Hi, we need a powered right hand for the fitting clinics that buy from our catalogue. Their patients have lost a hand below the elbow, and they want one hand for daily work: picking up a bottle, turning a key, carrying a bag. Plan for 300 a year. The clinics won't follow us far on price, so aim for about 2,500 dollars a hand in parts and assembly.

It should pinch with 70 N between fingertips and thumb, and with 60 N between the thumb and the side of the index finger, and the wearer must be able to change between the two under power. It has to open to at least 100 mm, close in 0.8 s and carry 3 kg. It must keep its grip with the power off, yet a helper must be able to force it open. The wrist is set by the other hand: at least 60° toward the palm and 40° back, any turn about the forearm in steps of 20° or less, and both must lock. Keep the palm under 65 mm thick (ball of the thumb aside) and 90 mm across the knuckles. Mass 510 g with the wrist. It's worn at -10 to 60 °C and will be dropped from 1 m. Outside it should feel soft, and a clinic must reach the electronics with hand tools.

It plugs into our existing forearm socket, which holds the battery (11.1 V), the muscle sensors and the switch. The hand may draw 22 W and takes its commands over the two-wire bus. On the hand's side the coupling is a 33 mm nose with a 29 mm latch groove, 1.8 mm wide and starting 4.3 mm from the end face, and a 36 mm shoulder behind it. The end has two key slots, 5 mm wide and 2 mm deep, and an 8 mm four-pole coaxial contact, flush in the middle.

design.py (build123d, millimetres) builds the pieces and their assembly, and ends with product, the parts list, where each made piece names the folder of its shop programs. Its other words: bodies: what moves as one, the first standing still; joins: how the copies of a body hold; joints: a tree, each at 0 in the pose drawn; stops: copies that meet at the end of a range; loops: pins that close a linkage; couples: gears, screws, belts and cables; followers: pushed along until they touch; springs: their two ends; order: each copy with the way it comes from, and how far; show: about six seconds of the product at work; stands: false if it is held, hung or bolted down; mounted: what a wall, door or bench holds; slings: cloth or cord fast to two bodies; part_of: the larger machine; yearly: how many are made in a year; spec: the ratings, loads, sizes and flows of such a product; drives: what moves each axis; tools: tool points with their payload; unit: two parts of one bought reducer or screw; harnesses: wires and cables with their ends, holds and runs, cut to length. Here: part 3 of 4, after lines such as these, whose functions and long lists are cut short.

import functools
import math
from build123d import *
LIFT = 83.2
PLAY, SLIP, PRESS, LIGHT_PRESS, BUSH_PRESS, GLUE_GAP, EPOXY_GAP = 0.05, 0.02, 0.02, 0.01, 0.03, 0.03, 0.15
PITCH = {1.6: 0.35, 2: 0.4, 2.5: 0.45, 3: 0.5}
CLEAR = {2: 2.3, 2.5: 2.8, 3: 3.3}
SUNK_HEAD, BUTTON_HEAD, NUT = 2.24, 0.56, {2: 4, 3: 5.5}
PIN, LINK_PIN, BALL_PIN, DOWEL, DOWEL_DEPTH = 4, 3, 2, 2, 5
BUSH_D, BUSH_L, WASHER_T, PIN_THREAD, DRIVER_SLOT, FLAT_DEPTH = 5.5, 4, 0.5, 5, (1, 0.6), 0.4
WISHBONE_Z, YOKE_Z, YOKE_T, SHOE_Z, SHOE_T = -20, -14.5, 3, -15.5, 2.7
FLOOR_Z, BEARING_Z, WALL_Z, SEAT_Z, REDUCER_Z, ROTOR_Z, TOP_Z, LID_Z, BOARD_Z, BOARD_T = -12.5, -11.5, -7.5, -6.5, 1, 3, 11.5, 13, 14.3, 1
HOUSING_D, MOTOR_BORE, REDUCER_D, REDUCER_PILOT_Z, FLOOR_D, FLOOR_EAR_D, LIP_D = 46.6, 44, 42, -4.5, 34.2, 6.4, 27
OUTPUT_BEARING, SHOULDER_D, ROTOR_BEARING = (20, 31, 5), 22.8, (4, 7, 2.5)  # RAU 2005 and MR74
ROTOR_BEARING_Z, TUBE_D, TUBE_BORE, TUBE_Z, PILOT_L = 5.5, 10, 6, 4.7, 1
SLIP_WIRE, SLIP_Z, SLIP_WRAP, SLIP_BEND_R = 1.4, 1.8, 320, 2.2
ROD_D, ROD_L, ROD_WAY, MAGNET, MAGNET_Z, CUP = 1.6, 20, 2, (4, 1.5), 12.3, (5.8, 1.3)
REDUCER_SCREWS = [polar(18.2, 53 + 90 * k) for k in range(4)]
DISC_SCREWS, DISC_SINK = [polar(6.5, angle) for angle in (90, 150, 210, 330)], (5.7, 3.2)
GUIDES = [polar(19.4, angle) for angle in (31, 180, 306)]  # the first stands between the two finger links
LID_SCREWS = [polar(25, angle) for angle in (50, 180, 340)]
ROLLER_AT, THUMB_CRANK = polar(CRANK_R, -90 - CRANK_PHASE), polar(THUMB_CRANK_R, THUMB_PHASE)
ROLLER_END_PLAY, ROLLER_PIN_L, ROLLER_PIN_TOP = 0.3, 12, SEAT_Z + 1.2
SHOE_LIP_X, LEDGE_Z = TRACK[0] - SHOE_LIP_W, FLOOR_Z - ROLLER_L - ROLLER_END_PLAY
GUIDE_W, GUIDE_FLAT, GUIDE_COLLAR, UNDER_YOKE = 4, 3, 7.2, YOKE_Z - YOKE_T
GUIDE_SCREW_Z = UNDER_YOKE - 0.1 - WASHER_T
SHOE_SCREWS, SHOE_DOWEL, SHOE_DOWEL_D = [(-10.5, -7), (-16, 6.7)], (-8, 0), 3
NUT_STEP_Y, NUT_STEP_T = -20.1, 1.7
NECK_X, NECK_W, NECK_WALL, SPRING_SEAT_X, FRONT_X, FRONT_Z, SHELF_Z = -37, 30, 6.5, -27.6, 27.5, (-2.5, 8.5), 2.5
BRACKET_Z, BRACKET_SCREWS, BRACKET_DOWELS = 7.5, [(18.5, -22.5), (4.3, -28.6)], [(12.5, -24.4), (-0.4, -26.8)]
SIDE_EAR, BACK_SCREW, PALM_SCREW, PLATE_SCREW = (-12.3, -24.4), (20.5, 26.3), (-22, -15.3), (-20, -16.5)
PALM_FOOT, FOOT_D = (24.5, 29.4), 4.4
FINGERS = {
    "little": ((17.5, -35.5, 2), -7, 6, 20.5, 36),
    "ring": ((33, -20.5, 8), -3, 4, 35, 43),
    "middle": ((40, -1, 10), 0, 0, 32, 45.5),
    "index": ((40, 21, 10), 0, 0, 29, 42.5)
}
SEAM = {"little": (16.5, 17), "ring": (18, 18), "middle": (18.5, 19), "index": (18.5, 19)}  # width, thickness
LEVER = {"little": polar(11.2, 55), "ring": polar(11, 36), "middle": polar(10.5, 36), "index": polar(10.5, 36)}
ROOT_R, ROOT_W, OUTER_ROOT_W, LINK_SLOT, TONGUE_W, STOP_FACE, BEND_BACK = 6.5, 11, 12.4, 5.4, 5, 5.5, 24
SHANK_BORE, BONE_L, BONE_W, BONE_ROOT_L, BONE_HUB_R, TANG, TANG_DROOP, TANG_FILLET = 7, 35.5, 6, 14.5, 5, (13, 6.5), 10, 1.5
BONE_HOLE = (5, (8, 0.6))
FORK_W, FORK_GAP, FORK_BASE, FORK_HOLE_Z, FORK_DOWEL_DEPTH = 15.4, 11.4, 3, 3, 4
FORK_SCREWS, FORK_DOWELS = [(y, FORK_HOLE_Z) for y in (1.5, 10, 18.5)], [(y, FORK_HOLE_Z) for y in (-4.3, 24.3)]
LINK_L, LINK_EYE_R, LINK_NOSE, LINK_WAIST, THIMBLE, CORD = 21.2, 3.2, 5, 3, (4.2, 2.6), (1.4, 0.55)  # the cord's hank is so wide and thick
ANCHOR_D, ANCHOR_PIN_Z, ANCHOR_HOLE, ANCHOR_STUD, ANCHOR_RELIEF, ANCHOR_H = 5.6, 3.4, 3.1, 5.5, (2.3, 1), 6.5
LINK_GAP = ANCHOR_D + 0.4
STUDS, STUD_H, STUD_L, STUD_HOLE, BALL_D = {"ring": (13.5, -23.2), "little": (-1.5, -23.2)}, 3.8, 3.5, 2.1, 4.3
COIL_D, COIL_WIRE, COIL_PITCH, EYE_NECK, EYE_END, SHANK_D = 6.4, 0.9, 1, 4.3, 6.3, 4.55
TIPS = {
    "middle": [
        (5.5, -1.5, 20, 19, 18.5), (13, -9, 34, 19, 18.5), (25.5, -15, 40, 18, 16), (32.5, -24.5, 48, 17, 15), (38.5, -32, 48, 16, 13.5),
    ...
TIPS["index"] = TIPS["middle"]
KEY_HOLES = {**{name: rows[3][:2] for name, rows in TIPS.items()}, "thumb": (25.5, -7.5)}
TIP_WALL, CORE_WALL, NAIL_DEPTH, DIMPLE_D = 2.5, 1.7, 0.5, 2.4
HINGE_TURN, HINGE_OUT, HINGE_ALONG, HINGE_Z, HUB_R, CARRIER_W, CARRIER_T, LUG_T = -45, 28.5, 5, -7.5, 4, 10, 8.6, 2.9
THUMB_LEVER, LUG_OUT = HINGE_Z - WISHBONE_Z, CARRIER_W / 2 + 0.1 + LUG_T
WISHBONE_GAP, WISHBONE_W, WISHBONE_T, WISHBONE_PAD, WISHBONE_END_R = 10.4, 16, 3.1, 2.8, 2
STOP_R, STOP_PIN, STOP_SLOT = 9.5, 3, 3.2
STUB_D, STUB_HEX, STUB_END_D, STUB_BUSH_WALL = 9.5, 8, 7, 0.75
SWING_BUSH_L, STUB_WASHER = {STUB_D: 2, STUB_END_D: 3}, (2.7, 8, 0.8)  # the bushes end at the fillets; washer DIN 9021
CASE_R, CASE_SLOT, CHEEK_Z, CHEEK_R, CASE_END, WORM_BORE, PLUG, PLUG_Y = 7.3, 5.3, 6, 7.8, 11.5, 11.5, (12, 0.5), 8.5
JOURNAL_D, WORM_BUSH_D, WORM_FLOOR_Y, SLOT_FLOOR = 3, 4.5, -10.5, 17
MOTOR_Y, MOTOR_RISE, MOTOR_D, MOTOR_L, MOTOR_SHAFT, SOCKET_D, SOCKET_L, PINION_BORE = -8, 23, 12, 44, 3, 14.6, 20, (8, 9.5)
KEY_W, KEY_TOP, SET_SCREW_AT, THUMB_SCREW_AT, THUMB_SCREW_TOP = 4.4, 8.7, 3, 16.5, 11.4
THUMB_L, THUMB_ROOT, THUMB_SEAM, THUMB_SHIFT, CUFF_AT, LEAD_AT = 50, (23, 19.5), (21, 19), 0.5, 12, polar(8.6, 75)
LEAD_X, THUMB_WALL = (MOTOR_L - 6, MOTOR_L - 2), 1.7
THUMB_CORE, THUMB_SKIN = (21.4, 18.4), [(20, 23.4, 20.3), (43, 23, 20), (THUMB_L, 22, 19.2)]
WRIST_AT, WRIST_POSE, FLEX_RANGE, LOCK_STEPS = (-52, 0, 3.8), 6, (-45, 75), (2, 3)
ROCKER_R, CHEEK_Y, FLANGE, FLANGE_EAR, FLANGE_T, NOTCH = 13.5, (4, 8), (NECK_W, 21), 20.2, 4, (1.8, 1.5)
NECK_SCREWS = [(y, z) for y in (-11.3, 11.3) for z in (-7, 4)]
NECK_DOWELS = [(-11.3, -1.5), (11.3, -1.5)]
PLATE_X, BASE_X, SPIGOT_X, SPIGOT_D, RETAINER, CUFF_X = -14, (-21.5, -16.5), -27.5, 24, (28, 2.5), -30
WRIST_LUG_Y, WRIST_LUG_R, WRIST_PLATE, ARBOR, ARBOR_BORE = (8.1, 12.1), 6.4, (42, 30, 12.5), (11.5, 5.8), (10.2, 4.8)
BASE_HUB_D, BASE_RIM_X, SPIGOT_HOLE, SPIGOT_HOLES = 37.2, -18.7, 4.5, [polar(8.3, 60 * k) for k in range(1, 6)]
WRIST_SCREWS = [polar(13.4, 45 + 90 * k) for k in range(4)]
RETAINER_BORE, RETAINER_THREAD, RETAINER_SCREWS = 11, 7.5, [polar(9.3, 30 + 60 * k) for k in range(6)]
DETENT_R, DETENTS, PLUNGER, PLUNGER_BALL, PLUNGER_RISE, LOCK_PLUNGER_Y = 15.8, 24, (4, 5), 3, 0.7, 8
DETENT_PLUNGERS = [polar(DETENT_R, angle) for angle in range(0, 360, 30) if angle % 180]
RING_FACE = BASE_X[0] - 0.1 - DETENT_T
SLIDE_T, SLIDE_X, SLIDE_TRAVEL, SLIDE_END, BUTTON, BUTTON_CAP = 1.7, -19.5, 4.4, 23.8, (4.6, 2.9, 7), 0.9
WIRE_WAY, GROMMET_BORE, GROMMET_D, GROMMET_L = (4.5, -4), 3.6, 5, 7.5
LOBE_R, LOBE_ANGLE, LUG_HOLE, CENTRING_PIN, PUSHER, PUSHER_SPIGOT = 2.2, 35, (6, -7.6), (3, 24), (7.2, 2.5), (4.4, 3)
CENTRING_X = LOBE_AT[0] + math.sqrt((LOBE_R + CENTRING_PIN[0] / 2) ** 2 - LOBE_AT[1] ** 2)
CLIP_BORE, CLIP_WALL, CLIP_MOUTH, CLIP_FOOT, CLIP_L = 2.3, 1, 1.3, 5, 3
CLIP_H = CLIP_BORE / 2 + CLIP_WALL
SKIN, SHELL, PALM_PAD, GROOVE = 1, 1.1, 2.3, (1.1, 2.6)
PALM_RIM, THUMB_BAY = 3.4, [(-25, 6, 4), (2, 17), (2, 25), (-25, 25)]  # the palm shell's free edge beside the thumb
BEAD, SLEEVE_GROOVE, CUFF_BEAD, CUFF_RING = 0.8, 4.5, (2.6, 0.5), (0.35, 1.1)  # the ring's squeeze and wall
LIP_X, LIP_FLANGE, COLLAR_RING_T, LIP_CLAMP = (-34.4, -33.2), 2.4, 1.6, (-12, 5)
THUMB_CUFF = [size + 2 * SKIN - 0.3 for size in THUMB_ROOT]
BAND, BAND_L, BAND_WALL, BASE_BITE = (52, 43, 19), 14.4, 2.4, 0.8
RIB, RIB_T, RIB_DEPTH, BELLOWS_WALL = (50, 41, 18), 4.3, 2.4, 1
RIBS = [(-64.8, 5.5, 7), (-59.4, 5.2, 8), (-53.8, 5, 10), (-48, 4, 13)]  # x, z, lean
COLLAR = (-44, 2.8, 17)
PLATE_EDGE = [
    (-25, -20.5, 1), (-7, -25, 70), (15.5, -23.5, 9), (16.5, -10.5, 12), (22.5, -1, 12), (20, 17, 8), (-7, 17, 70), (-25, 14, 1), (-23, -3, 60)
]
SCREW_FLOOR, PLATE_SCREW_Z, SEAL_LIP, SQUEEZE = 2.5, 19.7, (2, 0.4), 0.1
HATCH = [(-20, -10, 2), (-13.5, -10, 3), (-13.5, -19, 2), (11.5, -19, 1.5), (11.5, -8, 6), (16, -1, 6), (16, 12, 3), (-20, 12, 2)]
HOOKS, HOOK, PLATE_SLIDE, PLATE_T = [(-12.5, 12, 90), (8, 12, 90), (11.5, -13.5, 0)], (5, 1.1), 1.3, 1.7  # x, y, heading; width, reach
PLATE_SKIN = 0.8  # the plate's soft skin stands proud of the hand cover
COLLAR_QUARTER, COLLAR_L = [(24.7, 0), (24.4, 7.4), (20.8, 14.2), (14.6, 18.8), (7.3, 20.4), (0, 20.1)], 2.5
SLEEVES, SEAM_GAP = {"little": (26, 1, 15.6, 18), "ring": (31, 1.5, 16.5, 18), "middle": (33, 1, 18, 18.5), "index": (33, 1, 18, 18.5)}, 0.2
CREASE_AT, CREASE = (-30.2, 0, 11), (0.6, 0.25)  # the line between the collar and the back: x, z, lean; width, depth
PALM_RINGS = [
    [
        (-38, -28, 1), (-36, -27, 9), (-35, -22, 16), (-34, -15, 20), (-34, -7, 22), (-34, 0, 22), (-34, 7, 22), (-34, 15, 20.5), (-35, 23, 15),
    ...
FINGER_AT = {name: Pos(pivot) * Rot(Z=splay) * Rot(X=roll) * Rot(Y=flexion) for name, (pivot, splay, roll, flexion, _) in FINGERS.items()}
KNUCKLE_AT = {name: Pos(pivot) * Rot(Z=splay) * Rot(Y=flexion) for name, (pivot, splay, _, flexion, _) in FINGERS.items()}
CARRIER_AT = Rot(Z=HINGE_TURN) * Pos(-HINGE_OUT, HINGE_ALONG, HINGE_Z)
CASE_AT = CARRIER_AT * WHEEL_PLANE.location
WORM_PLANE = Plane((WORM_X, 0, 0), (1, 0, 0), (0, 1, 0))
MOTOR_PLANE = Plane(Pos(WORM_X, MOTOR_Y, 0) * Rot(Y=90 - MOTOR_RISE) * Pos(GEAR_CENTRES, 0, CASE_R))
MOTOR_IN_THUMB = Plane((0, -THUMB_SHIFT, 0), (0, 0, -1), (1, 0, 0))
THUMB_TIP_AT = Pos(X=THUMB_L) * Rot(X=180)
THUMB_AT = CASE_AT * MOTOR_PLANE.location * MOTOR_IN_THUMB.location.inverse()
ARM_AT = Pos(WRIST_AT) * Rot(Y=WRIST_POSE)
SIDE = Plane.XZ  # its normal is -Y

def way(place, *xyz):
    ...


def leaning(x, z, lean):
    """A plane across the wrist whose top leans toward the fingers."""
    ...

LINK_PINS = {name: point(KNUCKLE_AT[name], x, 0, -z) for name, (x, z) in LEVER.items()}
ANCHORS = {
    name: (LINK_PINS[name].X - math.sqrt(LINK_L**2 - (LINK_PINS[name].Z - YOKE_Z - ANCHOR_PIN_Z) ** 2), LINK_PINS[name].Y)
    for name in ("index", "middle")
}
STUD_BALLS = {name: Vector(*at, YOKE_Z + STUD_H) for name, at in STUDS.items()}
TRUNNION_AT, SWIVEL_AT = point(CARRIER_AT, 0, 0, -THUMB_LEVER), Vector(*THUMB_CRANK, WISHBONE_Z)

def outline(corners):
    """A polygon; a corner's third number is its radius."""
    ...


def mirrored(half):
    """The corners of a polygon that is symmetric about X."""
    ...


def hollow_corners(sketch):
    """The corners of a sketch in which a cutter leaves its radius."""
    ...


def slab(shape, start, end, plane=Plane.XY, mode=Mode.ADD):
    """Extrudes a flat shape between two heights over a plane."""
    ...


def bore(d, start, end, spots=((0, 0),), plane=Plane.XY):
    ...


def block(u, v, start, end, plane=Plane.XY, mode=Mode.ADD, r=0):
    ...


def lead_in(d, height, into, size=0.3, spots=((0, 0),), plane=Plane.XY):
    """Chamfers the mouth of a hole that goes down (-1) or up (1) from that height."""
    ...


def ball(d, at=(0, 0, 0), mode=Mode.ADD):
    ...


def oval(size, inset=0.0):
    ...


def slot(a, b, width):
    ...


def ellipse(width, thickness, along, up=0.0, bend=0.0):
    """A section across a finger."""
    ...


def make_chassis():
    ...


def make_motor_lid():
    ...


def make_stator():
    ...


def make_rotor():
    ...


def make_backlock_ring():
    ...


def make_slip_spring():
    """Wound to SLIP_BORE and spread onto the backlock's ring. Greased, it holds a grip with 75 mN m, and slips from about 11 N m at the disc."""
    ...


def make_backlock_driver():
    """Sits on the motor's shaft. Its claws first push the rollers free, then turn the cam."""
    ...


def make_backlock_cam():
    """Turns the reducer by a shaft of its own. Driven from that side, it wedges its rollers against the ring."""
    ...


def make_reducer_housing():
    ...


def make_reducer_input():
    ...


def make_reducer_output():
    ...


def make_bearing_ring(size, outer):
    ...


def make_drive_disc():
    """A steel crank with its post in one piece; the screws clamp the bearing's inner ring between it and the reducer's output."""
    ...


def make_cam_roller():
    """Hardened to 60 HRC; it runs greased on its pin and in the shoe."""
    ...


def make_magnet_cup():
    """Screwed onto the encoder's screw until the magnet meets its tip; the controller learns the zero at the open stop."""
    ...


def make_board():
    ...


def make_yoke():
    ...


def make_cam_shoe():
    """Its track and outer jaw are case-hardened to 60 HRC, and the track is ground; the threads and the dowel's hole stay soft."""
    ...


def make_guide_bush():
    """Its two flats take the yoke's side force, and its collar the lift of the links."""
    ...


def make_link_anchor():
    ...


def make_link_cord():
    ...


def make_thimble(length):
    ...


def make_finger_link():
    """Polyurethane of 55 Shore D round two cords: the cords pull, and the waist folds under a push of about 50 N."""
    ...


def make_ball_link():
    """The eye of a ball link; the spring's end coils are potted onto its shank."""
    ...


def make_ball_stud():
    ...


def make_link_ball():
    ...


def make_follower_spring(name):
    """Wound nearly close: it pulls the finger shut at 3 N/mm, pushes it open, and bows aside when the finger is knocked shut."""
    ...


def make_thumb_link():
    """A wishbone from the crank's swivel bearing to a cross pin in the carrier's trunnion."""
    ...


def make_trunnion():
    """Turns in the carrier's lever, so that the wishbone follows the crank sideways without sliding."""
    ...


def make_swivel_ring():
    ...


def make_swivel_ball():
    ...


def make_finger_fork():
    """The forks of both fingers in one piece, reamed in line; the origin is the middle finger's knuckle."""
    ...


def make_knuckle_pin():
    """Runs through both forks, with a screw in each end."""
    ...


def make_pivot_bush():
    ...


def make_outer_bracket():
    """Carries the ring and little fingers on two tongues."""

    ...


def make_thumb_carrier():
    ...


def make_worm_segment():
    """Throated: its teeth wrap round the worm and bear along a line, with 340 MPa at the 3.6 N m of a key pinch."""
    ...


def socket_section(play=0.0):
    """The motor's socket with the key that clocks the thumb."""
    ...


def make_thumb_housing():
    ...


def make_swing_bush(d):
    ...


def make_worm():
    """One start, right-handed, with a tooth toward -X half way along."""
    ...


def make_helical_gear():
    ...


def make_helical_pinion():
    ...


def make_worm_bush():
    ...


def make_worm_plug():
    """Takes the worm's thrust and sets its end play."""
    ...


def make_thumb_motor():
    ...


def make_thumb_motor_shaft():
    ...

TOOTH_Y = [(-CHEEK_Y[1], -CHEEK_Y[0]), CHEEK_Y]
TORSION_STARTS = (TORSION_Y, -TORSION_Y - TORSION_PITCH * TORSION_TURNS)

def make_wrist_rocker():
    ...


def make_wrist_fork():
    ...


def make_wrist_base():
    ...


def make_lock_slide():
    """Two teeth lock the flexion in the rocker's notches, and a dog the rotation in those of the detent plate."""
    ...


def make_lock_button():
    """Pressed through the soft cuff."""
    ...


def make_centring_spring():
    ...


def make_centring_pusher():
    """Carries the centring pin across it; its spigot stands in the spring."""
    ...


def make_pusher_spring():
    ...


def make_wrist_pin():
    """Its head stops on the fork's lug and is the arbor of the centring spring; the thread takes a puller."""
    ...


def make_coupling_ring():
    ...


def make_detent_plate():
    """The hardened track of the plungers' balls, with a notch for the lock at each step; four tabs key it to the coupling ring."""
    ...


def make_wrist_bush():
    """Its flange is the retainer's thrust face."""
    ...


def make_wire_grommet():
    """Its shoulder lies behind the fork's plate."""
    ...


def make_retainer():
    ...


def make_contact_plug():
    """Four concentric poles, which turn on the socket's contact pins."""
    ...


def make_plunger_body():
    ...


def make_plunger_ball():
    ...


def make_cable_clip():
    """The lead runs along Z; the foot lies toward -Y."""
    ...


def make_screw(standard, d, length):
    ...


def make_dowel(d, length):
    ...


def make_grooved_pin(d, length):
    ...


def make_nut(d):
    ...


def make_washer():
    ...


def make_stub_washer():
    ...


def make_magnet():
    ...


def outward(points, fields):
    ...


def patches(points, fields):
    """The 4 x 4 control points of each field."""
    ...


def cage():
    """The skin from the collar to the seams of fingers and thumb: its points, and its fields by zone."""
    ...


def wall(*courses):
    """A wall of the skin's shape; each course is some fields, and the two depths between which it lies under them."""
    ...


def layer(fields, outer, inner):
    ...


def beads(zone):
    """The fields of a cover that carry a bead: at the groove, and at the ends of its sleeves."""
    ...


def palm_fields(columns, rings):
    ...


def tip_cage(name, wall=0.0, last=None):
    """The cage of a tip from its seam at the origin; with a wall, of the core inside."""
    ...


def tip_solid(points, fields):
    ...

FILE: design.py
@functools.cache
def tip_body(name):
    """A soft tip as one solid, with the flat of the nail and two dimples behind it."""
    points, fields = tip_cage(name)
    nets, n = patches(points, fields), len(TIPS[name])
    on_skin = lambda n, k: Vector(nets[(n, k), (n, k + 1), (n + 1, k + 1), (n + 1, k)][0][0])
    behind, bed = on_skin(n, 2), on_skin(n + 1, 2)
    nail = Plane(bed, bed - behind, (bed - behind).cross(Vector(0, 1, 0)))
    with BuildPart() as tip:
        add(tip_solid(points, fields))
        block((-9, 12), (-9, 9), -NAIL_DEPTH, 5, Plane(nail.location * Rot(Y=7)), Mode.SUBTRACT)
        for k in (1, 3):
            ball(2 * DIMPLE_D, on_skin(n, k) + outward(points, fields)[n, k] * (DIMPLE_D - 0.35), Mode.SUBTRACT)
    return tip.part


@functools.cache
def tongue(name):
    """The end of the hard core, which the soft tip is moulded over."""
    with BuildPart() as core:
        add(tip_solid(*tip_cage(name, TIP_WALL, -1)))
        bore(3, -15, 15, [KEY_HOLES[name]], SIDE)  # keys the tip on
    return core.part


def tongue_hollow(name):
    """Open toward the root, where the powder runs out."""
    return tip_solid(*tip_cage(name, TIP_WALL + CORE_WALL, 3))


def make_soft_tip(name):
    with BuildPart() as tip:
        add(tip_body(name))
        add(tongue(name), mode=Mode.SUBTRACT)
    return tip.part


def tang(play=0.0):
    """The end of a finger's bone, seen from the side."""
    return Pos(BONE_L, 0.6) * Rot(Z=-TANG_DROOP) * outline(mirrored([(-2, TANG[1] / 2 + play), (TANG[0] + play, TANG[1] / 2 + play, 2)]))


def make_finger_bone():
    """The metal root of the index and middle fingers."""
    (x, z), r = LEVER["middle"], BONE_HUB_R
    shoulders = [(BONE_L - 3, -4.8), (BONE_L, -1.8), (BONE_L, 3), (BONE_L - 2, r)]
    with BuildPart() as bone:
        with BuildSketch(mode=Mode.PRIVATE) as side:
            add(outline([(-r, r, r), (-r, -3.2, r), (x - 2.5, -z - 3.8, 4), (x + 4, -z - 3.8, 4), (19, -4.8, 6), *shoulders]))
            add(tang())
            fillet(hollow_corners(side), TANG_FILLET)
            add(outline([(16.5, 2.8, 2.4), (16.5, -2.8, 2.4), (BONE_L - 2.5, -0.6, 1.4), (BONE_L - 2.5, 2.4, 1.4)]), mode=Mode.SUBTRACT)
        slab(side.sketch, -ROOT_W / 2, ROOT_W / 2, SIDE)
        for k in (-1, 1):
            block((BONE_ROOT_L, 60), (-20, 20), k * BONE_W / 2, k * ROOT_W, SIDE, Mode.SUBTRACT)
        room = LINK_EYE_R + 1.3
        block((x - room, x + room), (-LINK_SLOT / 2, LINK_SLOT / 2), -20, LINK_EYE_R + 0.4 - z, mode=Mode.SUBTRACT, r=1.6)
        block((-r, x), (-LINK_SLOT / 2, LINK_SLOT / 2), -20, 0.3 - r, mode=Mode.SUBTRACT)
        bore(BUSH_D, -ROOT_W, ROOT_W, plane=SIDE)
        bore(BONE_HOLE[0], -ROOT_W, ROOT_W, [BONE_HOLE[1]], SIDE)
        bore(LINK_PIN - PRESS, -ROOT_W, ROOT_W, [(x, -z)], SIDE)
    return bone.part


def collar_size(name):
    return [size - 2 * SKIN + 0.2 for size in SEAM[name]]


def sleeve_seat(name, start):
    """A finger's collar; the sleeve's bead lies in its groove, against the soft tip."""
    length, size = FINGERS[name][4], collar_size(name)
    loft([ellipse(size[0] - 0.6, size[1] - 1, start, 0.2), ellipse(*size, length - SLEEVE_GROOVE)])
    extrude(ellipse(*(across - 2 * BEAD for across in size), start), length - start, (1, 0, 0))


def make_tip_core(name):
    """The hard core of an index or middle fingertip, bonded onto the bone."""
    length = FINGERS[name][4]
    with BuildPart() as core:
        sleeve_seat(name, BONE_L)
        add(Pos(X=length) * tongue(name))
        with BuildPart(mode=Mode.SUBTRACT):
            add(Pos(X=length) * tongue_hollow(name))
            split(bisect_by=Plane.YZ.offset(BONE_L + TANG[0] - 1))
        slab(tang(EPOXY_GAP), -BONE_W / 2 - EPOXY_GAP, BONE_W / 2 + EPOXY_GAP, SIDE, Mode.SUBTRACT)
    return core.part


def make_finger_core(name):
    """A ring or little finger, whose forked root straddles a tongue of the bracket."""
    length, (x, z), (width, thickness), half = FINGERS[name][4], LEVER[name], collar_size(name), OUTER_ROOT_W / 2
    knuckle = FINGER_AT[name].inverse() * KNUCKLE_AT[name]
    side = Plane(knuckle * SIDE.location)
    with BuildPart() as core:
        slab(
            outline(
                [
                    (-ROOT_R, ROOT_R, ROOT_R), (-ROOT_R, -4, 5), (x - 2.5, -z - 3, 4), (x + 5, -z - 3, 6), (max(length - 20, x + 12), -4.8, 4),
                    (length - 6, -4.8), (length - 6, ROOT_R - 0.5)
                ]
            ),
            -half,
            half,
            side
        )
        loft(
            [
                ellipse(30, 34, -10, -2),
                ellipse(width + 5, thickness + 8, max(length - 29, 10), -3),
                ellipse(width - 1, thickness - 1, length - 15),
                ellipse(width - 0.6, thickness - 0.6, length - 5)
            ],
            ruled=True,
            mode=Mode.INTERSECT
        )
        sleeve_seat(name, length - 7)
        add(Pos(X=length) * tongue(name))
        add(Pos(X=length) * tongue_hollow(name), mode=Mode.SUBTRACT)
        bore(SHANK_BORE, x + 8, length, plane=Plane.YZ)
        bore(4, x, x + 8, [(0, -1.2)], Plane.YZ)
        gap = [(-10, 10), (-10, -20), (x + 14, -20), (x + 4.5, -z), (x + 4.5, -3), (STOP_FACE, 3), (STOP_FACE, 10)]
        slab(outline(gap), -LINK_SLOT / 2, LINK_SLOT / 2, side, Mode.SUBTRACT)
        inward = (4.1, 13.8) if name == "little" else (2.6, 4.8)  # room for the slanting spring
        lever = Plane(knuckle * Plane((x, 0, -z), (z, 0, x), (-x, 0, z)).location)
        slab(outline([(-1.3, inward[0]), (-9.5, inward[1]), (-9.5, -6.4), (-1.3, -2.6)]), -8, 7.1, lever, Mode.SUBTRACT)
        bore(PIN + PLAY, -half, half, plane=side)
        bore(BALL_PIN + PLAY, -half, half, [(x, -z)], side)
    return core.part


def make_thumb_moulding():
    keyway = Plane(MOTOR_IN_THUMB.location * SIDE.location)
    with BuildPart() as thumb:
        extrude(ellipse(*THUMB_ROOT, 0), CUFF_AT - CUFF_BEAD[0] - SEAM_GAP, (1, 0, 0))
        extrude(ellipse(*(size - 2 * CUFF_BEAD[1] - 0.2 for size in THUMB_ROOT), 0), CUFF_AT + SEAM_GAP, (1, 0, 0))  # groove for the cuff's bead
        start, *shoulder = THUMB_SKIN[0]
        loft([ellipse(*THUMB_CUFF, CUFF_AT + SEAM_GAP), ellipse(*shoulder, start)])
        extrude(ellipse(*THUMB_CORE, start - 2), THUMB_L - start + 2, (1, 0, 0))
        add(THUMB_TIP_AT * tongue("thumb"))
        add(THUMB_TIP_AT * tongue_hollow("thumb"), mode=Mode.SUBTRACT)
        bore(8, 0, THUMB_L, plane=Plane.YZ)
        slab(socket_section(0.1), 0, SOCKET_L + 0.3, MOTOR_IN_THUMB, Mode.SUBTRACT)
        bore(MOTOR_D + 0.6, 0, MOTOR_L, plane=MOTOR_IN_THUMB)
        extrude(ellipse(*(size - 2 * THUMB_WALL for size in THUMB_SEAM), SOCKET_L + 3), MOTOR_L - SOCKET_L, (1, 0, 0), mode=Mode.SUBTRACT)
        slab(slot((0, 0), LEAD_AT, 3), 0, LEAD_X[1] + 0.5, MOTOR_IN_THUMB, Mode.SUBTRACT)  # way for the motor's lead
        bore(CLEAR[2], 0, 20, [(0, THUMB_SCREW_AT)], keyway)
        bore(2 * SUNK_HEAD, THUMB_SCREW_TOP, 20, [(0, THUMB_SCREW_AT)], keyway)
        lead_in(CLEAR[2], THUMB_SCREW_TOP, -1, SUNK_HEAD - CLEAR[2] / 2, [(0, THUMB_SCREW_AT)], keyway)
    return thumb.part


def make_thumb_skin():
    """Soft over the thumb's shank, from the hard shoulder to the tip."""
    start = THUMB_SKIN[0][0]
    with BuildPart() as skin:
        loft([ellipse(width, thickness, along) for along, width, thickness in THUMB_SKIN], ruled=True)
        extrude(ellipse(*THUMB_CORE, start), THUMB_L - start, (1, 0, 0), mode=Mode.SUBTRACT)
    return skin.part


def make_cuff_ring():
    """Snaps in behind the thumb's shoulder, and squeezes the bead of the skin's cuff into its groove."""
    inside = [size - 2 * CUFF_RING[0] for size in THUMB_CUFF]
    with BuildPart() as ring:
        extrude(ellipse(*(size + 2 * CUFF_RING[1] for size in inside), CUFF_AT), CUFF_BEAD[0], (-1, 0, 0))
        extrude(ellipse(*inside, CUFF_AT), CUFF_BEAD[0], (-1, 0, 0), mode=Mode.SUBTRACT)
    return ring.part


# Covers

BACK_RINGS = [f"palm {k}" for k in range(len(PALM_RINGS))] + ["groove -2"]
GROOVE_RINGS = [f"groove {k}" for k in range(-2, 3)]
FRONT_RINGS = [BACK_RINGS[-2], *GROOVE_RINGS, "knuckles 0"]
BACK_COLUMNS, PALM_COLUMNS, FRONT_COLUMNS = range(9), [*range(15, 20), 0], range(11, 18)


def plate_window(play):
    with BuildSketch() as window:
        add(outline(PLATE_EDGE))
        if play:
            offset(amount=-play)
    return window.sketch


def collar_crease():
    with BuildPart() as crease:
        add(layer(palm_fields([19, *range(10)], ["collar 1", *BACK_RINGS[:3]]), -0.3, CREASE[1]))
        block((-50, 26), (-3, 40), 0, CREASE[0], leaning(*CREASE_AT), Mode.INTERSECT)
    return crease.part


def plate_recess():
    """The plate's window in the skin; a thin lip is left all round, which the plate's rim squeezes onto the shell."""
    fields = palm_fields(range(10), BACK_RINGS)
    with BuildPart() as recess:
        add(layer(fields, -0.5, SKIN - SEAL_LIP[1]))
        slab(plate_window(0), 5, 40, mode=Mode.INTERSECT)
    return recess.part


def make_hand_cover():
    with BuildPart() as cover:
        add(wall((cage()[2]["hand"], 0, SKIN), *beads("hand")))
        slab(plate_window(SEAL_LIP[0]), 5, 40, mode=Mode.SUBTRACT)
        add(plate_recess(), mode=Mode.SUBTRACT)
        add(collar_crease(), mode=Mode.SUBTRACT)
    return cover.part


def make_knuckle_cover():
    with BuildPart() as cover:
        add(wall((cage()[2]["knuckles"], 0, SKIN), *beads("knuckles")))
    return cover.part


def pillar(roof, at, d, foot, side):
    """A boss from the chassis up (1) or down (-1) to that roof."""
    column = Solid.make_cylinder(d / 2, 40, Plane((*at, foot), z_dir=(0, 0, side)))
    return column.cut(roof).solids().sort_by(Axis.Z)[0 if side > 0 else -1]


def lip_tube(inset, start, end):
    """The bellows' lip, so far inside its outer face, between two places along X."""
    tube = Solid.extrude(leaning(*COLLAR).offset(-5) * oval(RIB, SKIN + 0.2 + inset), leaning(*COLLAR).z_dir * 40)
    return tube.split(Plane.YZ.offset(start), Keep.TOP).split(Plane.YZ.offset(end), Keep.BOTTOM)


def lip_clamp(side):
    """The rib at the wrist end of a shell, which presses the bellows' flange onto the collar ring."""
    roof = layer(palm_fields(range(20), ["collar 0", "collar 1", *BACK_RINGS[:2]]), SKIN + 0.3, SKIN + 0.7)
    rib = Solid.make_box(1.6, LIP_CLAMP[1] - LIP_CLAMP[0], 40, Plane((LIP_X[1] - 0.2, LIP_CLAMP[0], min(0, 40 * side))))
    return rib.cut(roof).solids().sort_by(Axis.Z)[0 if side > 0 else -1].cut(lip_tube(BELLOWS_WALL + LIP_FLANGE, NECK_X, LIP_X[1] + 3))


def shell_wall(fields, columns, *more):
    """A shell under these fields, with half a hoop at the groove, in whose channel the beads of both covers lie side by side."""
    hoop, channel = palm_fields(columns, GROOVE_RINGS), palm_fields(columns, GROOVE_RINGS[1:-1])
    return wall(([field for field in fields + hoop if field not in channel], SKIN, SKIN + SHELL), (hoop, SKIN + BEAD, SKIN + BEAD + SHELL), *more)


def make_back_plate():
    fields, width, under = palm_fields(range(10), BACK_RINGS), HOOK[0] / 2, SKIN + SHELL + PLAY
    hooks = lambda a, b, half: Sketch([Pos(x, y) * Rot(Z=heading) * outline(mirrored([(a, half), (b, half)])) for x, y, heading in HOOKS])
    with BuildPart() as plate:
        for outer, inner, shape in (
            (0, SKIN - SEAL_LIP[1] + SQUEEZE, plate_window(0.3)), (0.4, SKIN - PLAY, plate_window(SEAL_LIP[0] + 0.3)),
            (0.6, PLATE_T, Face(outline(HATCH).outer_wire().offset_2d(-PLATE_SLIDE - 0.1))),
            (0.6, under + 0.5, hooks(-2, -0.3, width - 0.1)), (under, under + 1, hooks(-2.1, HOOK[1], width))
        ):
            with BuildPart():
                add(layer(fields, outer, inner))
                slab(shape, 5, 40, mode=Mode.INTERSECT)
        add(pillar(layer(fields, 0.2, 0.6), PLATE_SCREW, 5.6, TOP_Z + SCREW_FLOOR, 1))
        bore(CLEAR[2], 0, 40, [PLATE_SCREW])
        bore(2 * SUNK_HEAD, PLATE_SCREW_Z, 40, [PLATE_SCREW])
        lead_in(CLEAR[2], PLATE_SCREW_Z, -1, SUNK_HEAD - CLEAR[2] / 2, [PLATE_SCREW])
    return plate.part


def make_plate_skin():
    """Soft over the back plate, with a way for its screw."""
    with BuildPart() as skin:
        add(layer(palm_fields(range(10), BACK_RINGS), -PLATE_SKIN, 0))
        slab(plate_window(0.3), 5, 40, mode=Mode.INTERSECT)
        bore(2 * SUNK_HEAD + 0.4, 0, 40, [PLATE_SCREW])
    return skin.part


def make_back_shell():
    """The roof over the board, with a hatch under the plate."""
    fields = palm_fields(BACK_COLUMNS, ["collar 1", *BACK_RINGS]) + palm_fields((8, 9), BACK_RINGS[3:]) + palm_fields((9, 10), BACK_RINGS[4:])
    middle = layer(fields, SKIN + 0.3, SKIN + 0.7)
    well = [place - PLATE_SLIDE / 2 for place in PLATE_SCREW]
    with BuildPart() as shell:
        add(shell_wall(fields, range(11)))
        add(lip_clamp(1))
        for at, d, foot in ((well, 7.8, TOP_Z), (BACK_SCREW, 4.4, FRONT_Z[1])):
            add(pillar(middle, at, d + 2, foot, 1))
            bore(d, foot + SCREW_FLOOR, 40, [tuple(at)])
        bore(CLEAR[2], 0, 40, [PLATE_SCREW, BACK_SCREW])
        slab(outline(HATCH), BOARD_Z, 40, mode=Mode.SUBTRACT)
        bore(HOUSING_D + 0.8, TOP_Z, LID_Z + 0.4)
        split(bisect_by=Plane.YZ.offset(LIP_X[1] - SQUEEZE))
    return shell.part


def make_palm_shell():
    """Keeps what the hand holds off the yoke and the wishbone; its thick middle stands on the heads of the three guide screws."""
    pad = palm_fields((15, 16), BACK_RINGS[1:]) + palm_fields((16, 17), BACK_RINGS[2:])
    edge = palm_fields((14, 15), BACK_RINGS[1:])
    fields = palm_fields(PALM_COLUMNS, ["collar 1", *BACK_RINGS]) + palm_fields(FRONT_COLUMNS, FRONT_RINGS) + palm_fields((10, 11), BACK_RINGS[4:])
    fields += pad + edge + palm_fields((14, 15), ["collar 1", *BACK_RINGS[:2]])
    middle = layer(fields, SKIN + 0.3, SKIN + 0.7)
    with BuildPart() as shell:
        add(shell_wall(fields, [*range(10, 20), 0], (pad, SKIN, SKIN + PALM_PAD), (edge, SKIN, SKIN + PALM_RIM)))
        slab(outline(THUMB_BAY), -40, 0, mode=Mode.SUBTRACT)
        add(lip_clamp(-1))
        for at, foot in ((PALM_SCREW, WALL_Z), (SIDE_EAR, FRONT_Z[0])):
            add(pillar(middle, at, 6.1, foot, -1))
            bore(4.1, -40, foot - SCREW_FLOOR, [at])
            bore(CLEAR[2], -40, foot, [at])
        for at, foot in (*[(at, GUIDE_SCREW_Z - BUTTON_HEAD * 2.5) for at in GUIDES], (PALM_FOOT, FRONT_Z[0])):
            add(pillar(middle, at, FOOT_D, foot, -1))
        split(bisect_by=Plane.YZ.offset(LIP_X[1] - SQUEEZE))
    return shell.part


def make_collar_ring():
    """Sits on the chassis's neck; the bellows' flange hooks over its rim."""
    with BuildPart() as ring:
        add(lip_tube(BELLOWS_WALL, LIP_X[0] - COLLAR_RING_T, LIP_X[0]))
        half = NECK_W / 2 + EPOXY_GAP
        block((-half, half), (WALL_Z - EPOXY_GAP, TOP_Z + EPOXY_GAP), NECK_X, 0, Plane.YZ, Mode.SUBTRACT)
        block((-5, 5), (0, TOP_Z + 2 * CLIP_H + 0.3), NECK_X, 0, Plane.YZ, Mode.SUBTRACT, 1.5)  # way for the wires
        block((-9, 9), (WALL_Z - 7, 0), NECK_X, 0, Plane.YZ, Mode.SUBTRACT, 3)
    return ring.part


@functools.cache
def bellows_body(inset):
    """Band, four ribs and the lip under the collar as one solid; inset by the wall, the room inside."""
    arm, collar = Plane(ARM_AT * Plane.YZ.location), leaning(*COLLAR)
    with BuildPart() as body:
        if inset:
            slab(oval(BAND, BAND_WALL), CUFF_X - 1, CUFF_X + BAND_L - 1.5, arm)
            slab(oval(BAND, BAND_WALL - BASE_BITE), BASE_RIM_X, BASE_X[1], arm)  # groove for the base's rim
            reach = SLIDE_END + BUTTON_CAP + 0.2
            block((-reach, reach), (-4, 4), *BASE_X, arm)  # thin over the buttons
        else:
            slab(oval(BAND), CUFF_X, CUFF_X + BAND_L, arm)
            fillet([edge for face in body.faces().filter_by(arm) for edge in face.edges()], 1.4)
        loft(
            [
                plane * oval(RIB, RIB_DEPTH + inset)
                for plane in (arm.offset(CUFF_X + BAND_L - 2), *(leaning(*rib) for rib in RIBS), collar.offset(1), collar.offset(COLLAR_L))
            ],
            ruled=True
        )
        for rib in RIBS:
            with BuildPart() as fold:
                slab(oval(RIB, inset), inset - RIB_T / 2, RIB_T / 2 - inset, leaning(*rib))
                fillet([edge for face in fold.faces().filter_by(leaning(*rib)) for edge in face.edges()], RIB_T / 2 - inset - 0.3)
        with BuildPart():
            slab(oval(RIB, SKIN + 0.2 + inset), 0.3 + 1.5 * inset, 30, collar)
            split(bisect_by=Plane.YZ.offset(LIP_X[0] if inset else LIP_X[1]), keep=Keep.BOTTOM)
        if inset:
            add(lip_tube(inset + LIP_FLANGE, NECK_X, LIP_X[1] + 10))
    return body.part


def make_wrist_bellows():
    with BuildPart() as bellows:
        add(bellows_body(0))
        add(bellows_body(BELLOWS_WALL), mode=Mode.SUBTRACT)
    return bellows.part


# Places that the assembly and the product share
HAND = Pos(Z=LIFT)
ARM, CARRIER, CASE, THUMB = HAND * ARM_AT, HAND * CARRIER_AT, HAND * CASE_AT, HAND * THUMB_AT
FINGER = {name: HAND * place for name, place in FINGER_AT.items()}
KNUCKLE = {name: HAND * place for name, place in KNUCKLE_AT.items()}
MOTOR, WORM = CASE * MOTOR_PLANE.location, CASE * WORM_PLANE.location
DRIVEN, SPRUNG = ("index", "middle"), ("ring", "little")
DOWN, ALONG_X, BACK_X, ALONG_Y, BACK_Y = Rot(X=180), Rot(Y=90), Rot(Y=-90), Rot(X=-90), Rot(X=90)


def aimed(start, end, up):
    """A place at start whose X points at end, with its Z as near to up as can be."""
    x = (end - start).normalized()
    return HAND * Plane(start, x, Vector(up) - x * x.dot(Vector(up))).location


LINK = {name: aimed(Vector(*ANCHORS[name], YOKE_Z + ANCHOR_PIN_Z), LINK_PINS[name], (0, 0, 1)) for name in DRIVEN}
REAR_EYE = {name: aimed(STUD_BALLS[name], LINK_PINS[name], (0, 0, 1)) for name in SPRUNG}
FRONT_EYE = {name: aimed(LINK_PINS[name], STUD_BALLS[name], way(KNUCKLE[name], 0, 1, 0)) for name in SPRUNG}
WISHBONE = aimed(TRUNNION_AT, SWIVEL_AT, (0, 0, 1))
PLUNGERS = [ARM * Pos(BASE_X[0], *at) * ALONG_X for at in DETENT_PLUNGERS] + [ARM * Pos(SLIDE_X - PLAY, LOCK_PLUNGER_Y, 0) * BACK_X]
CENTRING = HAND * Pos(WRIST_AT) * Pos(X=CENTRING_X) * ALONG_X
CLIPS = [HAND * Plane((NECK_X + CLIP_L / 2, 0, TOP_Z + CLIP_H), (0, 1, 0), (1, 0, 0)).location, HAND * Pos(NECK_X + 8, NECK_W / 2 + CLIP_H, 6),
         CASE * Plane((12.5, 5.5, -CHEEK_Z - CLIP_H), (0, -1, 0), (1, 0, 0)).location]

if __name__ == "__main__":
    tip, bone, anchor, bush = make_soft_tip("middle"), make_finger_bone(), make_link_anchor(), make_pivot_bush()
    link, cord, thimble, link_bush = make_finger_link(), make_link_cord(), make_thimble(THIMBLE[1]), make_thimble(2 * THIMBLE[1])
    guide, washer, nut, stud_nut, clip, wrist_pin = make_guide_bush(), make_washer(), make_nut(3), make_nut(2), make_cable_clip(), make_wrist_pin()
    eye, stud, link_ball, spring, button = make_ball_link(), make_ball_stud(), make_link_ball(), make_centring_spring(), make_lock_button()
    plunger, plunger_ball, ball_pin = make_plunger_body(), make_plunger_ball(), make_grooved_pin(BALL_PIN, 12)
    small_outer, small_inner = make_bearing_ring(ROTOR_BEARING, True), make_bearing_ring(ROTOR_BEARING, False)
    assembly = Compound(children=[
        HAND * make_chassis(),  # Chassis-1
        HAND * Pos(Z=BEARING_Z) * make_bearing_ring(OUTPUT_BEARING, True),  # Output bearing outer ring-1
        HAND * Pos(Z=BEARING_Z) * make_bearing_ring(OUTPUT_BEARING, False),  # Output bearing inner ring-1
        HAND * make_reducer_housing(),  # Reducer housing-1
        HAND * make_reducer_input(),  # Reducer input-1
        HAND * make_reducer_output(),  # Reducer output-1

        *[HAND * Pos(*at, REDUCER_Z - 2.5) * make_screw("ISO4762", 2.5, 10) for at in REDUCER_SCREWS],  # Reducer screw
        HAND * Pos(Z=SLIP_Z) * make_slip_spring(),  # Slip spring-1
        HAND * make_backlock_ring(),  # Backlock ring-1
        HAND * make_backlock_driver(),  # Backlock driver-1
        HAND * make_backlock_cam(),  # Backlock cam-1
        HAND * make_motor_lid(),  # Motor lid-1
        HAND * make_stator(),  # Main motor stator-1
        HAND * make_rotor(),  # Main motor rotor-1
        *[HAND * Pos(Z=ROTOR_BEARING_Z + k * ROTOR_BEARING[2]) * small_outer for k in range(2)],  # Rotor bearing outer ring
        *[HAND * Pos(Z=ROTOR_BEARING_Z + k * ROTOR_BEARING[2]) * small_inner for k in range(2)],  # Rotor bearing inner ring
        HAND * Pos(Z=MAGNET_Z - ROD_L) * DOWN * make_screw("ISO4762", ROD_D, ROD_L),  # Encoder screw-1
        HAND * Pos(Z=MAGNET_Z) * make_magnet_cup(),  # Magnet cup-1
        HAND * Pos(Z=MAGNET_Z) * make_magnet(),  # Encoder magnet-1
        HAND * Pos(Z=BOARD_Z) * make_board(),  # Hand board-1
        *[HAND * Pos(*at, BOARD_Z + BOARD_T) * make_screw("ISO4762", 2, 8) for at in LID_SCREWS],  # Lid screw
        HAND * make_drive_disc(),  # Drive disc-1
        *[HAND * Pos(*at, FLOOR_Z + DISC_SINK[1]) * DOWN * make_screw("ISO4762", 3, 6) for at in DISC_SCREWS],  # Disc screw
        HAND * Pos(*ROLLER_AT, ROLLER_PIN_TOP - ROLLER_PIN_L) * make_dowel(PIN, ROLLER_PIN_L),  # Roller pin-1
        HAND * Pos(*ROLLER_AT, LEDGE_Z + ROLLER_END_PLAY / 2) * make_cam_roller(),  # Cam roller-1
        HAND * Pos(Z=YOKE_Z) * make_yoke(),  # Yoke-1
        HAND * Pos(Z=SHOE_Z) * make_cam_shoe(),  # Cam shoe-1
        *[HAND * Pos(*at, UNDER_YOKE - WASHER_T) * DOWN * make_screw("ISO7380", 2.5, 5) for at in SHOE_SCREWS],  # Shoe screw
        HAND * Pos(*SHOE_DOWEL, SHOE_Z + SHOE_T) * DOWN * make_dowel(SHOE_DOWEL_D, 5),  # Shoe dowel-1
        *[HAND * Pos(*at) * guide for at in GUIDES],  # Guide bush
        *[HAND * Pos(*at, GUIDE_SCREW_Z + WASHER_T) * DOWN * washer for at in GUIDES],  # Washer
        *[HAND * Pos(*at, GUIDE_SCREW_Z) * DOWN * make_screw("ISO7380", 2.5, 10) for at in GUIDES],  # Guide screw
        *[HAND * Pos(*ANCHORS[name], YOKE_Z) * anchor for name in DRIVEN],  # Link anchor
        *[HAND * Pos(*ANCHORS[name], UNDER_YOKE) * DOWN * nut for name in DRIVEN],  # Anchor nut
        *[LINK[name] * link for name in DRIVEN],  # Finger link
        *[LINK[name] * Rot(X=turn) * cord for name in DRIVEN for turn in (0, 180)],  # Link cord
        *[LINK[name] * turn * Pos(Z=LINK_GAP / 2) * thimble for name in DRIVEN for turn in (ALONG_Y, BACK_Y)],  # Link thimble
        *[LINK[name] * Pos(LINK_L, -THIMBLE[1]) * ALONG_Y * link_bush for name in DRIVEN],  # Link bush
        *[LINK[name] * Pos(Y=-6) * ALONG_Y * make_dowel(LINK_PIN, 12) for name in DRIVEN],  # Anchor pin
        *[FINGER[name] * Pos(LEVER[name][0], -5, -LEVER[name][1]) * ALONG_Y * make_dowel(LINK_PIN, 10) for name in DRIVEN],  # Link pin
        HAND * Pos(FINGERS["middle"][0]) * make_finger_fork(),  # Knuckle fork-1
        *[HAND * Pos(FRONT_X + FORK_BASE, *at) * ALONG_X * make_screw("ISO4762", 2.5, 8) for at in FORK_SCREWS],  # Fork screw
        *[HAND * Pos(FRONT_X + FORK_BASE, *at) * BACK_X * make_dowel(DOWEL, 6) for at in FORK_DOWELS],  # Fork dowel
        *[FINGER[name] * bone for name in DRIVEN],  # Finger bone
        FINGER["index"] * make_tip_core("index"),  # Index finger core-1
        FINGER["middle"] * make_tip_core("middle"),  # Middle finger core-1
        *[FINGER[name] * Pos(X=FINGERS[name][4]) * tip for name in DRIVEN],  # Finger tip
        *[FINGER[name] * Pos(Y=y) * ALONG_Y * bush for name in DRIVEN for y in (-ROOT_W / 2 - 0.1, ROOT_W / 2 + 0.1 - BUSH_L)],  # Pivot bush
        FINGER["index"] * BACK_Y * Pos(Z=-FORK_W / 2) * make_knuckle_pin(),  # Knuckle pin-1
        *[FINGER[name] * turn * Pos(Z=FORK_W / 2) * make_screw("ISO7380", 2.5, 3) for name, turn in zip(DRIVEN, (ALONG_Y, BACK_Y))],  # Pin screw
        HAND * make_outer_bracket(),  # Outer bracket-1
        *[HAND * Pos(*at, BRACKET_Z) * make_screw("ISO7380", 3, 10) for at in BRACKET_SCREWS],  # Bracket screw
        *[HAND * Pos(*at, SHELF_Z - 4) * make_dowel(DOWEL, 8) for at in BRACKET_DOWELS],  # Bracket dowel
        FINGER["ring"] * make_finger_core("ring"),  # Ring finger core-1
        FINGER["ring"] * Pos(X=FINGERS["ring"][4]) * make_soft_tip("ring"),  # Ring finger tip-1
        FINGER["little"] * make_finger_core("little"),  # Little finger core-1
        FINGER["little"] * Pos(X=FINGERS["little"][4]) * make_soft_tip("little"),  # Little finger tip-1
        *[KNUCKLE[name] * Pos(Y=-6) * ALONG_Y * make_dowel(PIN, 12) for name in SPRUNG],  # Short knuckle pin
        *[HAND * Pos(STUD_BALLS[name]) * stud for name in SPRUNG],  # Ball stud
        *[HAND * Pos(*STUDS[name], YOKE_Z - NUT_STEP_T) * DOWN * stud_nut for name in SPRUNG],  # Stud nut
        *[REAR_EYE[name] * eye for name in SPRUNG],  # Stud eye
        *[FRONT_EYE[name] * eye for name in SPRUNG],  # Ball eye
        *[KNUCKLE[name] * Pos(LEVER[name][0], 0, -LEVER[name][1]) * ALONG_Y * link_ball for name in SPRUNG],  # Link ball
        *[KNUCKLE[name] * Pos(LEVER[name][0], -6, -LEVER[name][1]) * ALONG_Y * ball_pin for name in SPRUNG],  # Ball pin
        REAR_EYE["ring"] * Pos(X=EYE_NECK) * ALONG_X * make_follower_spring("ring"),  # Ring spring-1
        REAR_EYE["little"] * Pos(X=EYE_NECK) * ALONG_X * make_follower_spring("little"),  # Little spring-1
        CARRIER * make_thumb_carrier(),  # Thumb carrier-1
        *[CARRIER * Pos(Y=y) * ALONG_Y * bush for y in (-CARRIER_W / 2, CARRIER_W / 2 - BUSH_L)],  # Pivot bush
        CARRIER * Pos(Y=-LUG_OUT) * ALONG_Y * make_dowel(PIN, 16),  # Thumb hinge pin-1
        WISHBONE * make_thumb_link(),  # Thumb link-1
        WISHBONE * make_trunnion(),  # Trunnion-1
        WISHBONE * Pos(Y=-WISHBONE_W / 2) * ALONG_Y * make_dowel(LINK_PIN, WISHBONE_W),  # Cross pin-1
        HAND * Pos(SWIVEL_AT) * make_swivel_ring(),  # Swivel ring-1
        HAND * Pos(SWIVEL_AT) * make_swivel_ball(),  # Swivel ball-1
        CASE * make_worm_segment(),  # Worm segment-1
        CASE * make_thumb_housing(),  # Thumb housing-1
        CASE * Pos(Z=CASE_SLOT / 2) * make_swing_bush(STUB_D),  # Inner swing bush-1
        CASE * Pos(Z=-CHEEK_Z) * make_swing_bush(STUB_END_D),  # Outer swing bush-1
        CASE * Pos(Z=-CHEEK_Z - 0.1) * DOWN * make_stub_washer(),  # Stub washer-1
        *[HAND * Pos(*at, UNDER_YOKE) * DOWN * washer for at in SHOE_SCREWS],  # Washer
        CASE * Pos(Z=-CHEEK_Z - 0.1 - STUB_WASHER[2]) * DOWN * make_screw("ISO7380", 2.5, 4),  # Stub screw-1
        CASE * Pos(STOP_R, 0, -CHEEK_Z) * make_dowel(STOP_PIN, 2 * CHEEK_Z),  # Stop pin-1
        WORM * make_worm(),  # Worm-1
        WORM * Pos(Z=MOTOR_Y) * Rot(Z=90 - MOTOR_RISE) * make_helical_gear(),  # Helical gear-1
        WORM * Pos(Z=WORM_FLOOR_Y) * make_worm_bush(),  # Worm bush-1
        WORM * Pos(Z=PLUG_Y) * make_worm_plug(),  # Worm plug-1
        MOTOR * make_thumb_motor(),  # Thumb motor-1
        MOTOR * make_thumb_motor_shaft(),  # Thumb motor shaft-1
        MOTOR * Pos(Z=-CASE_R) * make_helical_pinion(),  # Helical pinion-1
        MOTOR * Pos(0, -MOTOR_D / 2 - 2.5, SET_SCREW_AT) * BACK_Y * make_screw("ISO4026", 2, 2.5),  # Motor set screw-1
        MOTOR * Pos(0, -THUMB_SCREW_TOP, THUMB_SCREW_AT) * BACK_Y * make_screw("ISO10642", 2, 5),  # Thumb screw-1
        THUMB * make_thumb_moulding(),  # Thumb moulding-1
        THUMB * THUMB_TIP_AT * make_soft_tip("thumb"),  # Thumb tip-1
        THUMB * make_thumb_skin(),  # Thumb skin-1
        HAND * Pos(WRIST_AT) * make_wrist_rocker(),  # Wrist rocker-1
        *[HAND * Pos(NECK_X - FLANGE_T, y, WRIST_AT[2] + z) * BACK_X * make_screw("ISO7380", 3, 10) for y, z in NECK_SCREWS],  # Neck screw
        *[HAND * Pos(NECK_X - FLANGE_T, y, WRIST_AT[2] + z) * ALONG_X * make_dowel(DOWEL, 8) for y, z in NECK_DOWELS],  # Neck dowel
        *[ARM * Pos(Y=y) * ALONG_Y * bush for y, _ in TOOTH_Y],  # Pivot bush
        CENTRING * make_centring_pusher(),  # Centring pusher-1
        CENTRING * Pos(Y=-CENTRING_PIN[1] / 2) * ALONG_Y * make_dowel(*CENTRING_PIN),  # Centring pin-1
        CENTRING * Pos(Z=PUSHER[1]) * make_pusher_spring(),  # Pusher spring-1
        ARM * make_wrist_fork(),  # Wrist fork-1
        *[ARM * turn * Pos(Z=WRIST_LUG_Y[1]) * wrist_pin for turn in (BACK_Y, ALONG_Y)],  # Wrist pin
        *[ARM * Pos(Y=y) * spring for y in TORSION_STARTS],  # Centring spring
        ARM * make_wrist_base(),  # Wrist base-1
        *[ARM * Pos(PLATE_X, *at) * ALONG_X * make_screw("ISO10642", 2.5, 6) for at in WRIST_SCREWS],  # Wrist screw
        ARM * make_lock_slide(),  # Lock slide-1
        *[ARM * Pos(BASE_X[1] - 0.1 - BUTTON[0] / 2, y) * turn * button for y, turn in ((-SLIDE_END, ALONG_Y), (SLIDE_END - SLIDE_TRAVEL, BACK_Y))],  # Lock button
        *[place * plunger for place in PLUNGERS],  # Plunger body
        *[place * Pos(Z=PLUNGER_BALL / 2 - PLUNGER_RISE) * plunger_ball for place in PLUNGERS],  # Plunger ball
        ARM * make_coupling_ring(),  # Coupling ring-1
        ARM * Pos(X=RING_FACE) * ALONG_X * make_detent_plate(),  # Detent plate-1
        ARM * Pos(X=SPIGOT_X + PLAY) * ALONG_X * make_wrist_bush(),  # Wrist bush-1
        ARM * Pos(PLATE_X, 0, WIRE_WAY[1]) * ALONG_X * make_wire_grommet(),  # Wire grommet-1
        ARM * Pos(X=SPIGOT_X - RETAINER[1]) * Plane.YZ.location * make_retainer(),  # Retainer-1
        *[ARM * Pos(SPIGOT_X - RETAINER[1], *at) * BACK_X * make_screw("ISO10642", 2.5, 8) for at in RETAINER_SCREWS],  # Retainer screw
        ARM * Pos(X=CUFF_X) * ALONG_X * make_contact_plug(),  # Contact plug-1
        *[place * clip for place in CLIPS],  # Cable clip
        HAND * make_collar_ring(),  # Collar ring-1
        THUMB * make_cuff_ring(),  # Cuff ring-1
        HAND * make_back_shell(),  # Back shell-1
        HAND * make_palm_shell(),  # Palm shell-1
        HAND * Pos(*BACK_SCREW, FRONT_Z[1] + SCREW_FLOOR) * make_screw("ISO4762", 2, 6),  # Shell screw-1
        *[HAND * Pos(*at, z - SCREW_FLOOR) * DOWN * make_screw("ISO4762", 2, 6) for at, z in ((PALM_SCREW, WALL_Z), (SIDE_EAR, FRONT_Z[0]))],  # Shell screw
        HAND * Pos(*PLATE_SCREW, PLATE_SCREW_Z) * make_screw("ISO10642", 2, 12),  # Plate screw-1
        HAND * make_hand_cover(),  # Hand cover-1
        HAND * make_knuckle_cover(),  # Knuckle cover-1
        HAND * make_back_plate(),  # Back plate-1
        HAND * make_plate_skin(),  # Plate skin-1
        HAND * make_wrist_bellows(),  # Wrist bellows-1
    ])


def copies(name, *numbers):
    return [f"{name}-{n}" for n in numbers]


def every(name, count):
    return copies(name, *range(1, count + 1))


def pair(n, name):
    return copies(name, 2 * n - 1, 2 * n)


def numbered(n, *names):
    return [f"{name}-{n}" for name in names]


BODIES = {
    "coupling": numbered(1, "Coupling ring", "Detent plate", "Wrist bush"),
    "wrist": numbered(1, "Wrist base", "Wrist fork", "Retainer", "Contact plug", "Wire grommet", "Wrist bellows") + every("Wrist screw", 4)
    + every("Retainer screw", 6) + every("Plunger body", len(PLUNGERS)) + every("Wrist pin", 2) + every("Centring spring", 2),
    "lock slide": ["Lock slide-1", *every("Lock button", 2)],
    **{f"detent ball {n}": [f"Plunger ball-{n}"] for n, _ in enumerate(PLUNGERS, 1)},
    "palm": numbered(
        1, "Chassis", "Wrist rocker", "Output bearing outer ring", "Reducer housing", "Backlock ring", "Motor lid", "Main motor stator", "Hand board",
        "Knuckle fork", "Knuckle pin", "Outer bracket", "Thumb hinge pin", "Back shell", "Palm shell", "Hand cover", "Knuckle cover", "Back plate",
        "Plate skin", "Plate screw", "Slip spring", "Pusher spring", "Collar ring"
    )
    + every("Reducer screw", 4) + every("Rotor bearing outer ring", 2) + every("Lid screw", 3) + every("Guide bush", 3) + every("Washer", 3)
    + every("Guide screw", 3) + every("Fork screw", 3) + every("Fork dowel", 2) + every("Pin screw", 2) + every("Bracket screw", 2)
    + every("Bracket dowel", 2) + every("Short knuckle pin", 2) + every("Neck screw", 4) + every("Neck dowel", 2) + every("Shell screw", 3)
    + copies("Pivot bush", 7, 8) + every("Cable clip", 2),
    "pusher": numbered(1, "Centring pusher", "Centring pin"),
    "rotor": numbered(1, "Main motor rotor", "Backlock driver") + every("Rotor bearing inner ring", 2),
    "lock cam": numbered(1, "Backlock cam", "Reducer input"),
    "disc": numbered(
        1, "Drive disc", "Reducer output", "Output bearing inner ring", "Encoder screw", "Magnet cup", "Encoder magnet", "Roller pin", "Swivel ball"
    ) + every("Disc screw", 4),
    "roller": ["Cam roller-1"],
    "yoke": numbered(1, "Yoke", "Cam shoe", "Shoe dowel") + every("Shoe screw", 2) + copies("Washer", 4, 5) + every("Link anchor", 2)
    + every("Anchor nut", 2) + every("Anchor pin", 2) + every("Ball stud", 2) + every("Stud nut", 2),
    **{f"{name} link": numbered(n, "Finger link", "Link bush") + pair(n, "Link cord") + pair(n, "Link thimble") for n, name in enumerate(DRIVEN, 1)},
    **{
        f"{name} finger": [f"{name.title()} finger core-1", *numbered(n, "Finger bone", "Finger tip", "Link pin"), *pair(n, "Pivot bush")]
        for n, name in enumerate(DRIVEN, 1)
    },
    **{f"{name} link": numbered(n, "Stud eye", "Ball eye") + [f"{name.title()} spring-1"] for n, name in enumerate(SPRUNG, 1)},
    **{
        f"{name} finger": numbered(1, f"{name.title()} finger core", f"{name.title()} finger tip") + numbered(n, "Link ball", "Ball pin")
        for n, name in enumerate(SPRUNG, 1)
    },
    "thumb carrier": numbered(1, "Thumb carrier", "Worm segment", "Stub washer", "Stub screw") + copies("Pivot bush", 5, 6),
    "trunnion": ["Trunnion-1"],
    "thumb link": numbered(1, "Thumb link", "Cross pin", "Swivel ring"),
    "thumb": numbered(
        1, "Thumb housing", "Inner swing bush", "Outer swing bush", "Worm bush", "Worm plug", "Stop pin", "Thumb motor", "Motor set screw",
        "Thumb moulding", "Thumb screw", "Thumb tip", "Thumb skin", "Cuff ring"
    ) + ["Cable clip-3"],
    "worm": numbered(1, "Worm", "Helical gear"),
    "thumb rotor": numbered(1, "Thumb motor shaft", "Helical pinion"),
}


def made(material, finish, *names, **more):
    return {name: {"folder": name.lower().replace(" ", "_"), "material": material, "finish": finish, **more} for name in names}


def unit(bought, finish, material="steel", **grams):
    return {name.replace("_", " "): {"bought": bought, "finish": finish, "material": material, "grams": mass} for name, mass in grams.items()}


def tapped(d, spots, start, end, plane=Plane.XY, male=False, pitch=None):
    return [
        {"male": male, "d": d, "pitch": pitch or PITCH[d], "from": plane.from_local_coords((*at, start)), "to": plane.from_local_coords((*at, end))}
        for at in spots
    ]


IVORY = "#d9dcc8 rubber"  # the tips have 50 Shore A; the covers 20, so that the thumb's motor can stretch its sleeve
# Screws, nuts, ball studs, the magnet cup and the worm plug are set with medium thread lock; pins, guides, detents and gears run in PTFE grease.
PIECES = {
    **made(
        "aluminium 7075-T6", "anodised aluminium", "Chassis", "Motor lid", "Yoke", "Knuckle fork", "Finger bone", "Thumb link", "Thumb carrier",
        "Thumb housing", "Wrist rocker", "Wrist fork", "Wrist base", "Coupling ring", "Retainer"
    ),
    **made("aluminium 7075-T6", "black anodised aluminium", "Outer bracket"),
    **made("alloy steel 42CrMo4", "blackened steel", "Drive disc", "Link anchor", "Worm", "Helical gear", "Helical pinion", "Lock slide", "Wrist pin"),
    **made("stainless steel 420", "stainless steel", "Detent plate"),
    **made("case-hardening steel 16MnCr5", "blackened steel", "Cam shoe"),
    **made("bearing steel 100Cr6", "steel", "Cam roller"),
    **made("stainless steel 17-4PH", "stainless steel", "Knuckle pin"),  # ground bar, bought aged to H1150
    **made("stainless spring steel 301", "stainless steel", "Centring spring", "Ring spring", "Little spring"),
    **made("stainless spring steel 301", "stainless steel", "Slip spring", flexible=True),
    **made("spring steel", "blackened steel", "Pusher spring"),
    **made(
        "phosphor bronze", "bronze", "Pivot bush", "Guide bush", "Link thimble", "Link bush", "Trunnion", "Worm segment", "Inner swing bush",
        "Outer swing bush", "Worm bush", "Worm plug"
    ),
    **made("aluminium 6061-T6", "aluminium", "Magnet cup"),
    **made("acetal (POM)", "black plastic", "Wrist bush", "Wire grommet", "Centring pusher"),
    **made("PA12", "white plastic", "Index finger core", "Middle finger core", "Ring finger core", "Little finger core", "Back shell", "Palm shell"),
    **made("PA12", "#d9dcc8 plastic", "Thumb moulding", "Cuff ring"),
    **made("TPU", "#d9dcc8 plastic", "Finger link"),
    **made("PA12", "black plastic", "Cable clip", "Collar ring"),
    **made("PA12", "#2f3f8f plastic", "Lock button"),
    **made("PA12", "white plastic", "Back plate"),
    **made("silicone", "#f6f6f4 rubber", "Plate skin"),
    **made(
        "silicone", IVORY, "Hand cover", "Knuckle cover", "Wrist bellows", "Finger tip", "Ring finger tip", "Little finger tip", "Thumb tip",
        "Thumb skin"
    ),
    **made("FR4", "green plastic", "Hand board"),
    **unit("flat brushless motor 45 mm, 12 V 30 W, 65 mN m rated, 250 at stall, with Hall sensors", "steel", Main_motor_stator=36, Main_motor_rotor=33),
    **unit("roller backlock clutch 20 x 3.2, holds 0.15 N m", "steel", Backlock_ring=4, Backlock_driver=1.2, Backlock_cam=2.3),
    **unit("flat cycloidal reducer 42 x 7.5, 100:1, 5 N m rated, 11 N m repeated peak", "steel", Reducer_housing=30, Reducer_input=0.5, Reducer_output=21),
    **unit("crossed roller bearing RAU 2005, 20 x 31 x 5, 1.4 kN static", "steel", Output_bearing_outer_ring=9.5, Output_bearing_inner_ring=5.5),
    **unit("ball bearing MR74, 4 x 7 x 2.5", "steel", Rotor_bearing_outer_ring=0.2, Rotor_bearing_inner_ring=0.15),
    **unit("spherical plain bearing GE4C, 4 x 12 x 5", "steel", Swivel_ring=1.8, Swivel_ball=1.2),
    **unit("ball joint 4.3 mm with M2 stud", "black plastic", "PA6", Stud_eye=0.1),
    **unit("ball joint 4.3 mm with M2 stud", "brass", Ball_stud=0.5),
    **unit("ball link 4.3 mm, bore 2", "black plastic", "PA6", Ball_eye=0.1),
    **unit("ball link 4.3 mm, bore 2", "brass", Link_ball=0.3),
    **unit("coreless DC motor 12 x 44, 12 V 2.5 W, geared 16:1, 50 mN m, with encoder and suppressor", "steel", Thumb_motor=19, Thumb_motor_shaft=1),
    **unit("braided Vectran cord 0.3 mm", "#d8c890 plastic", "fabric", Link_cord=0.06),
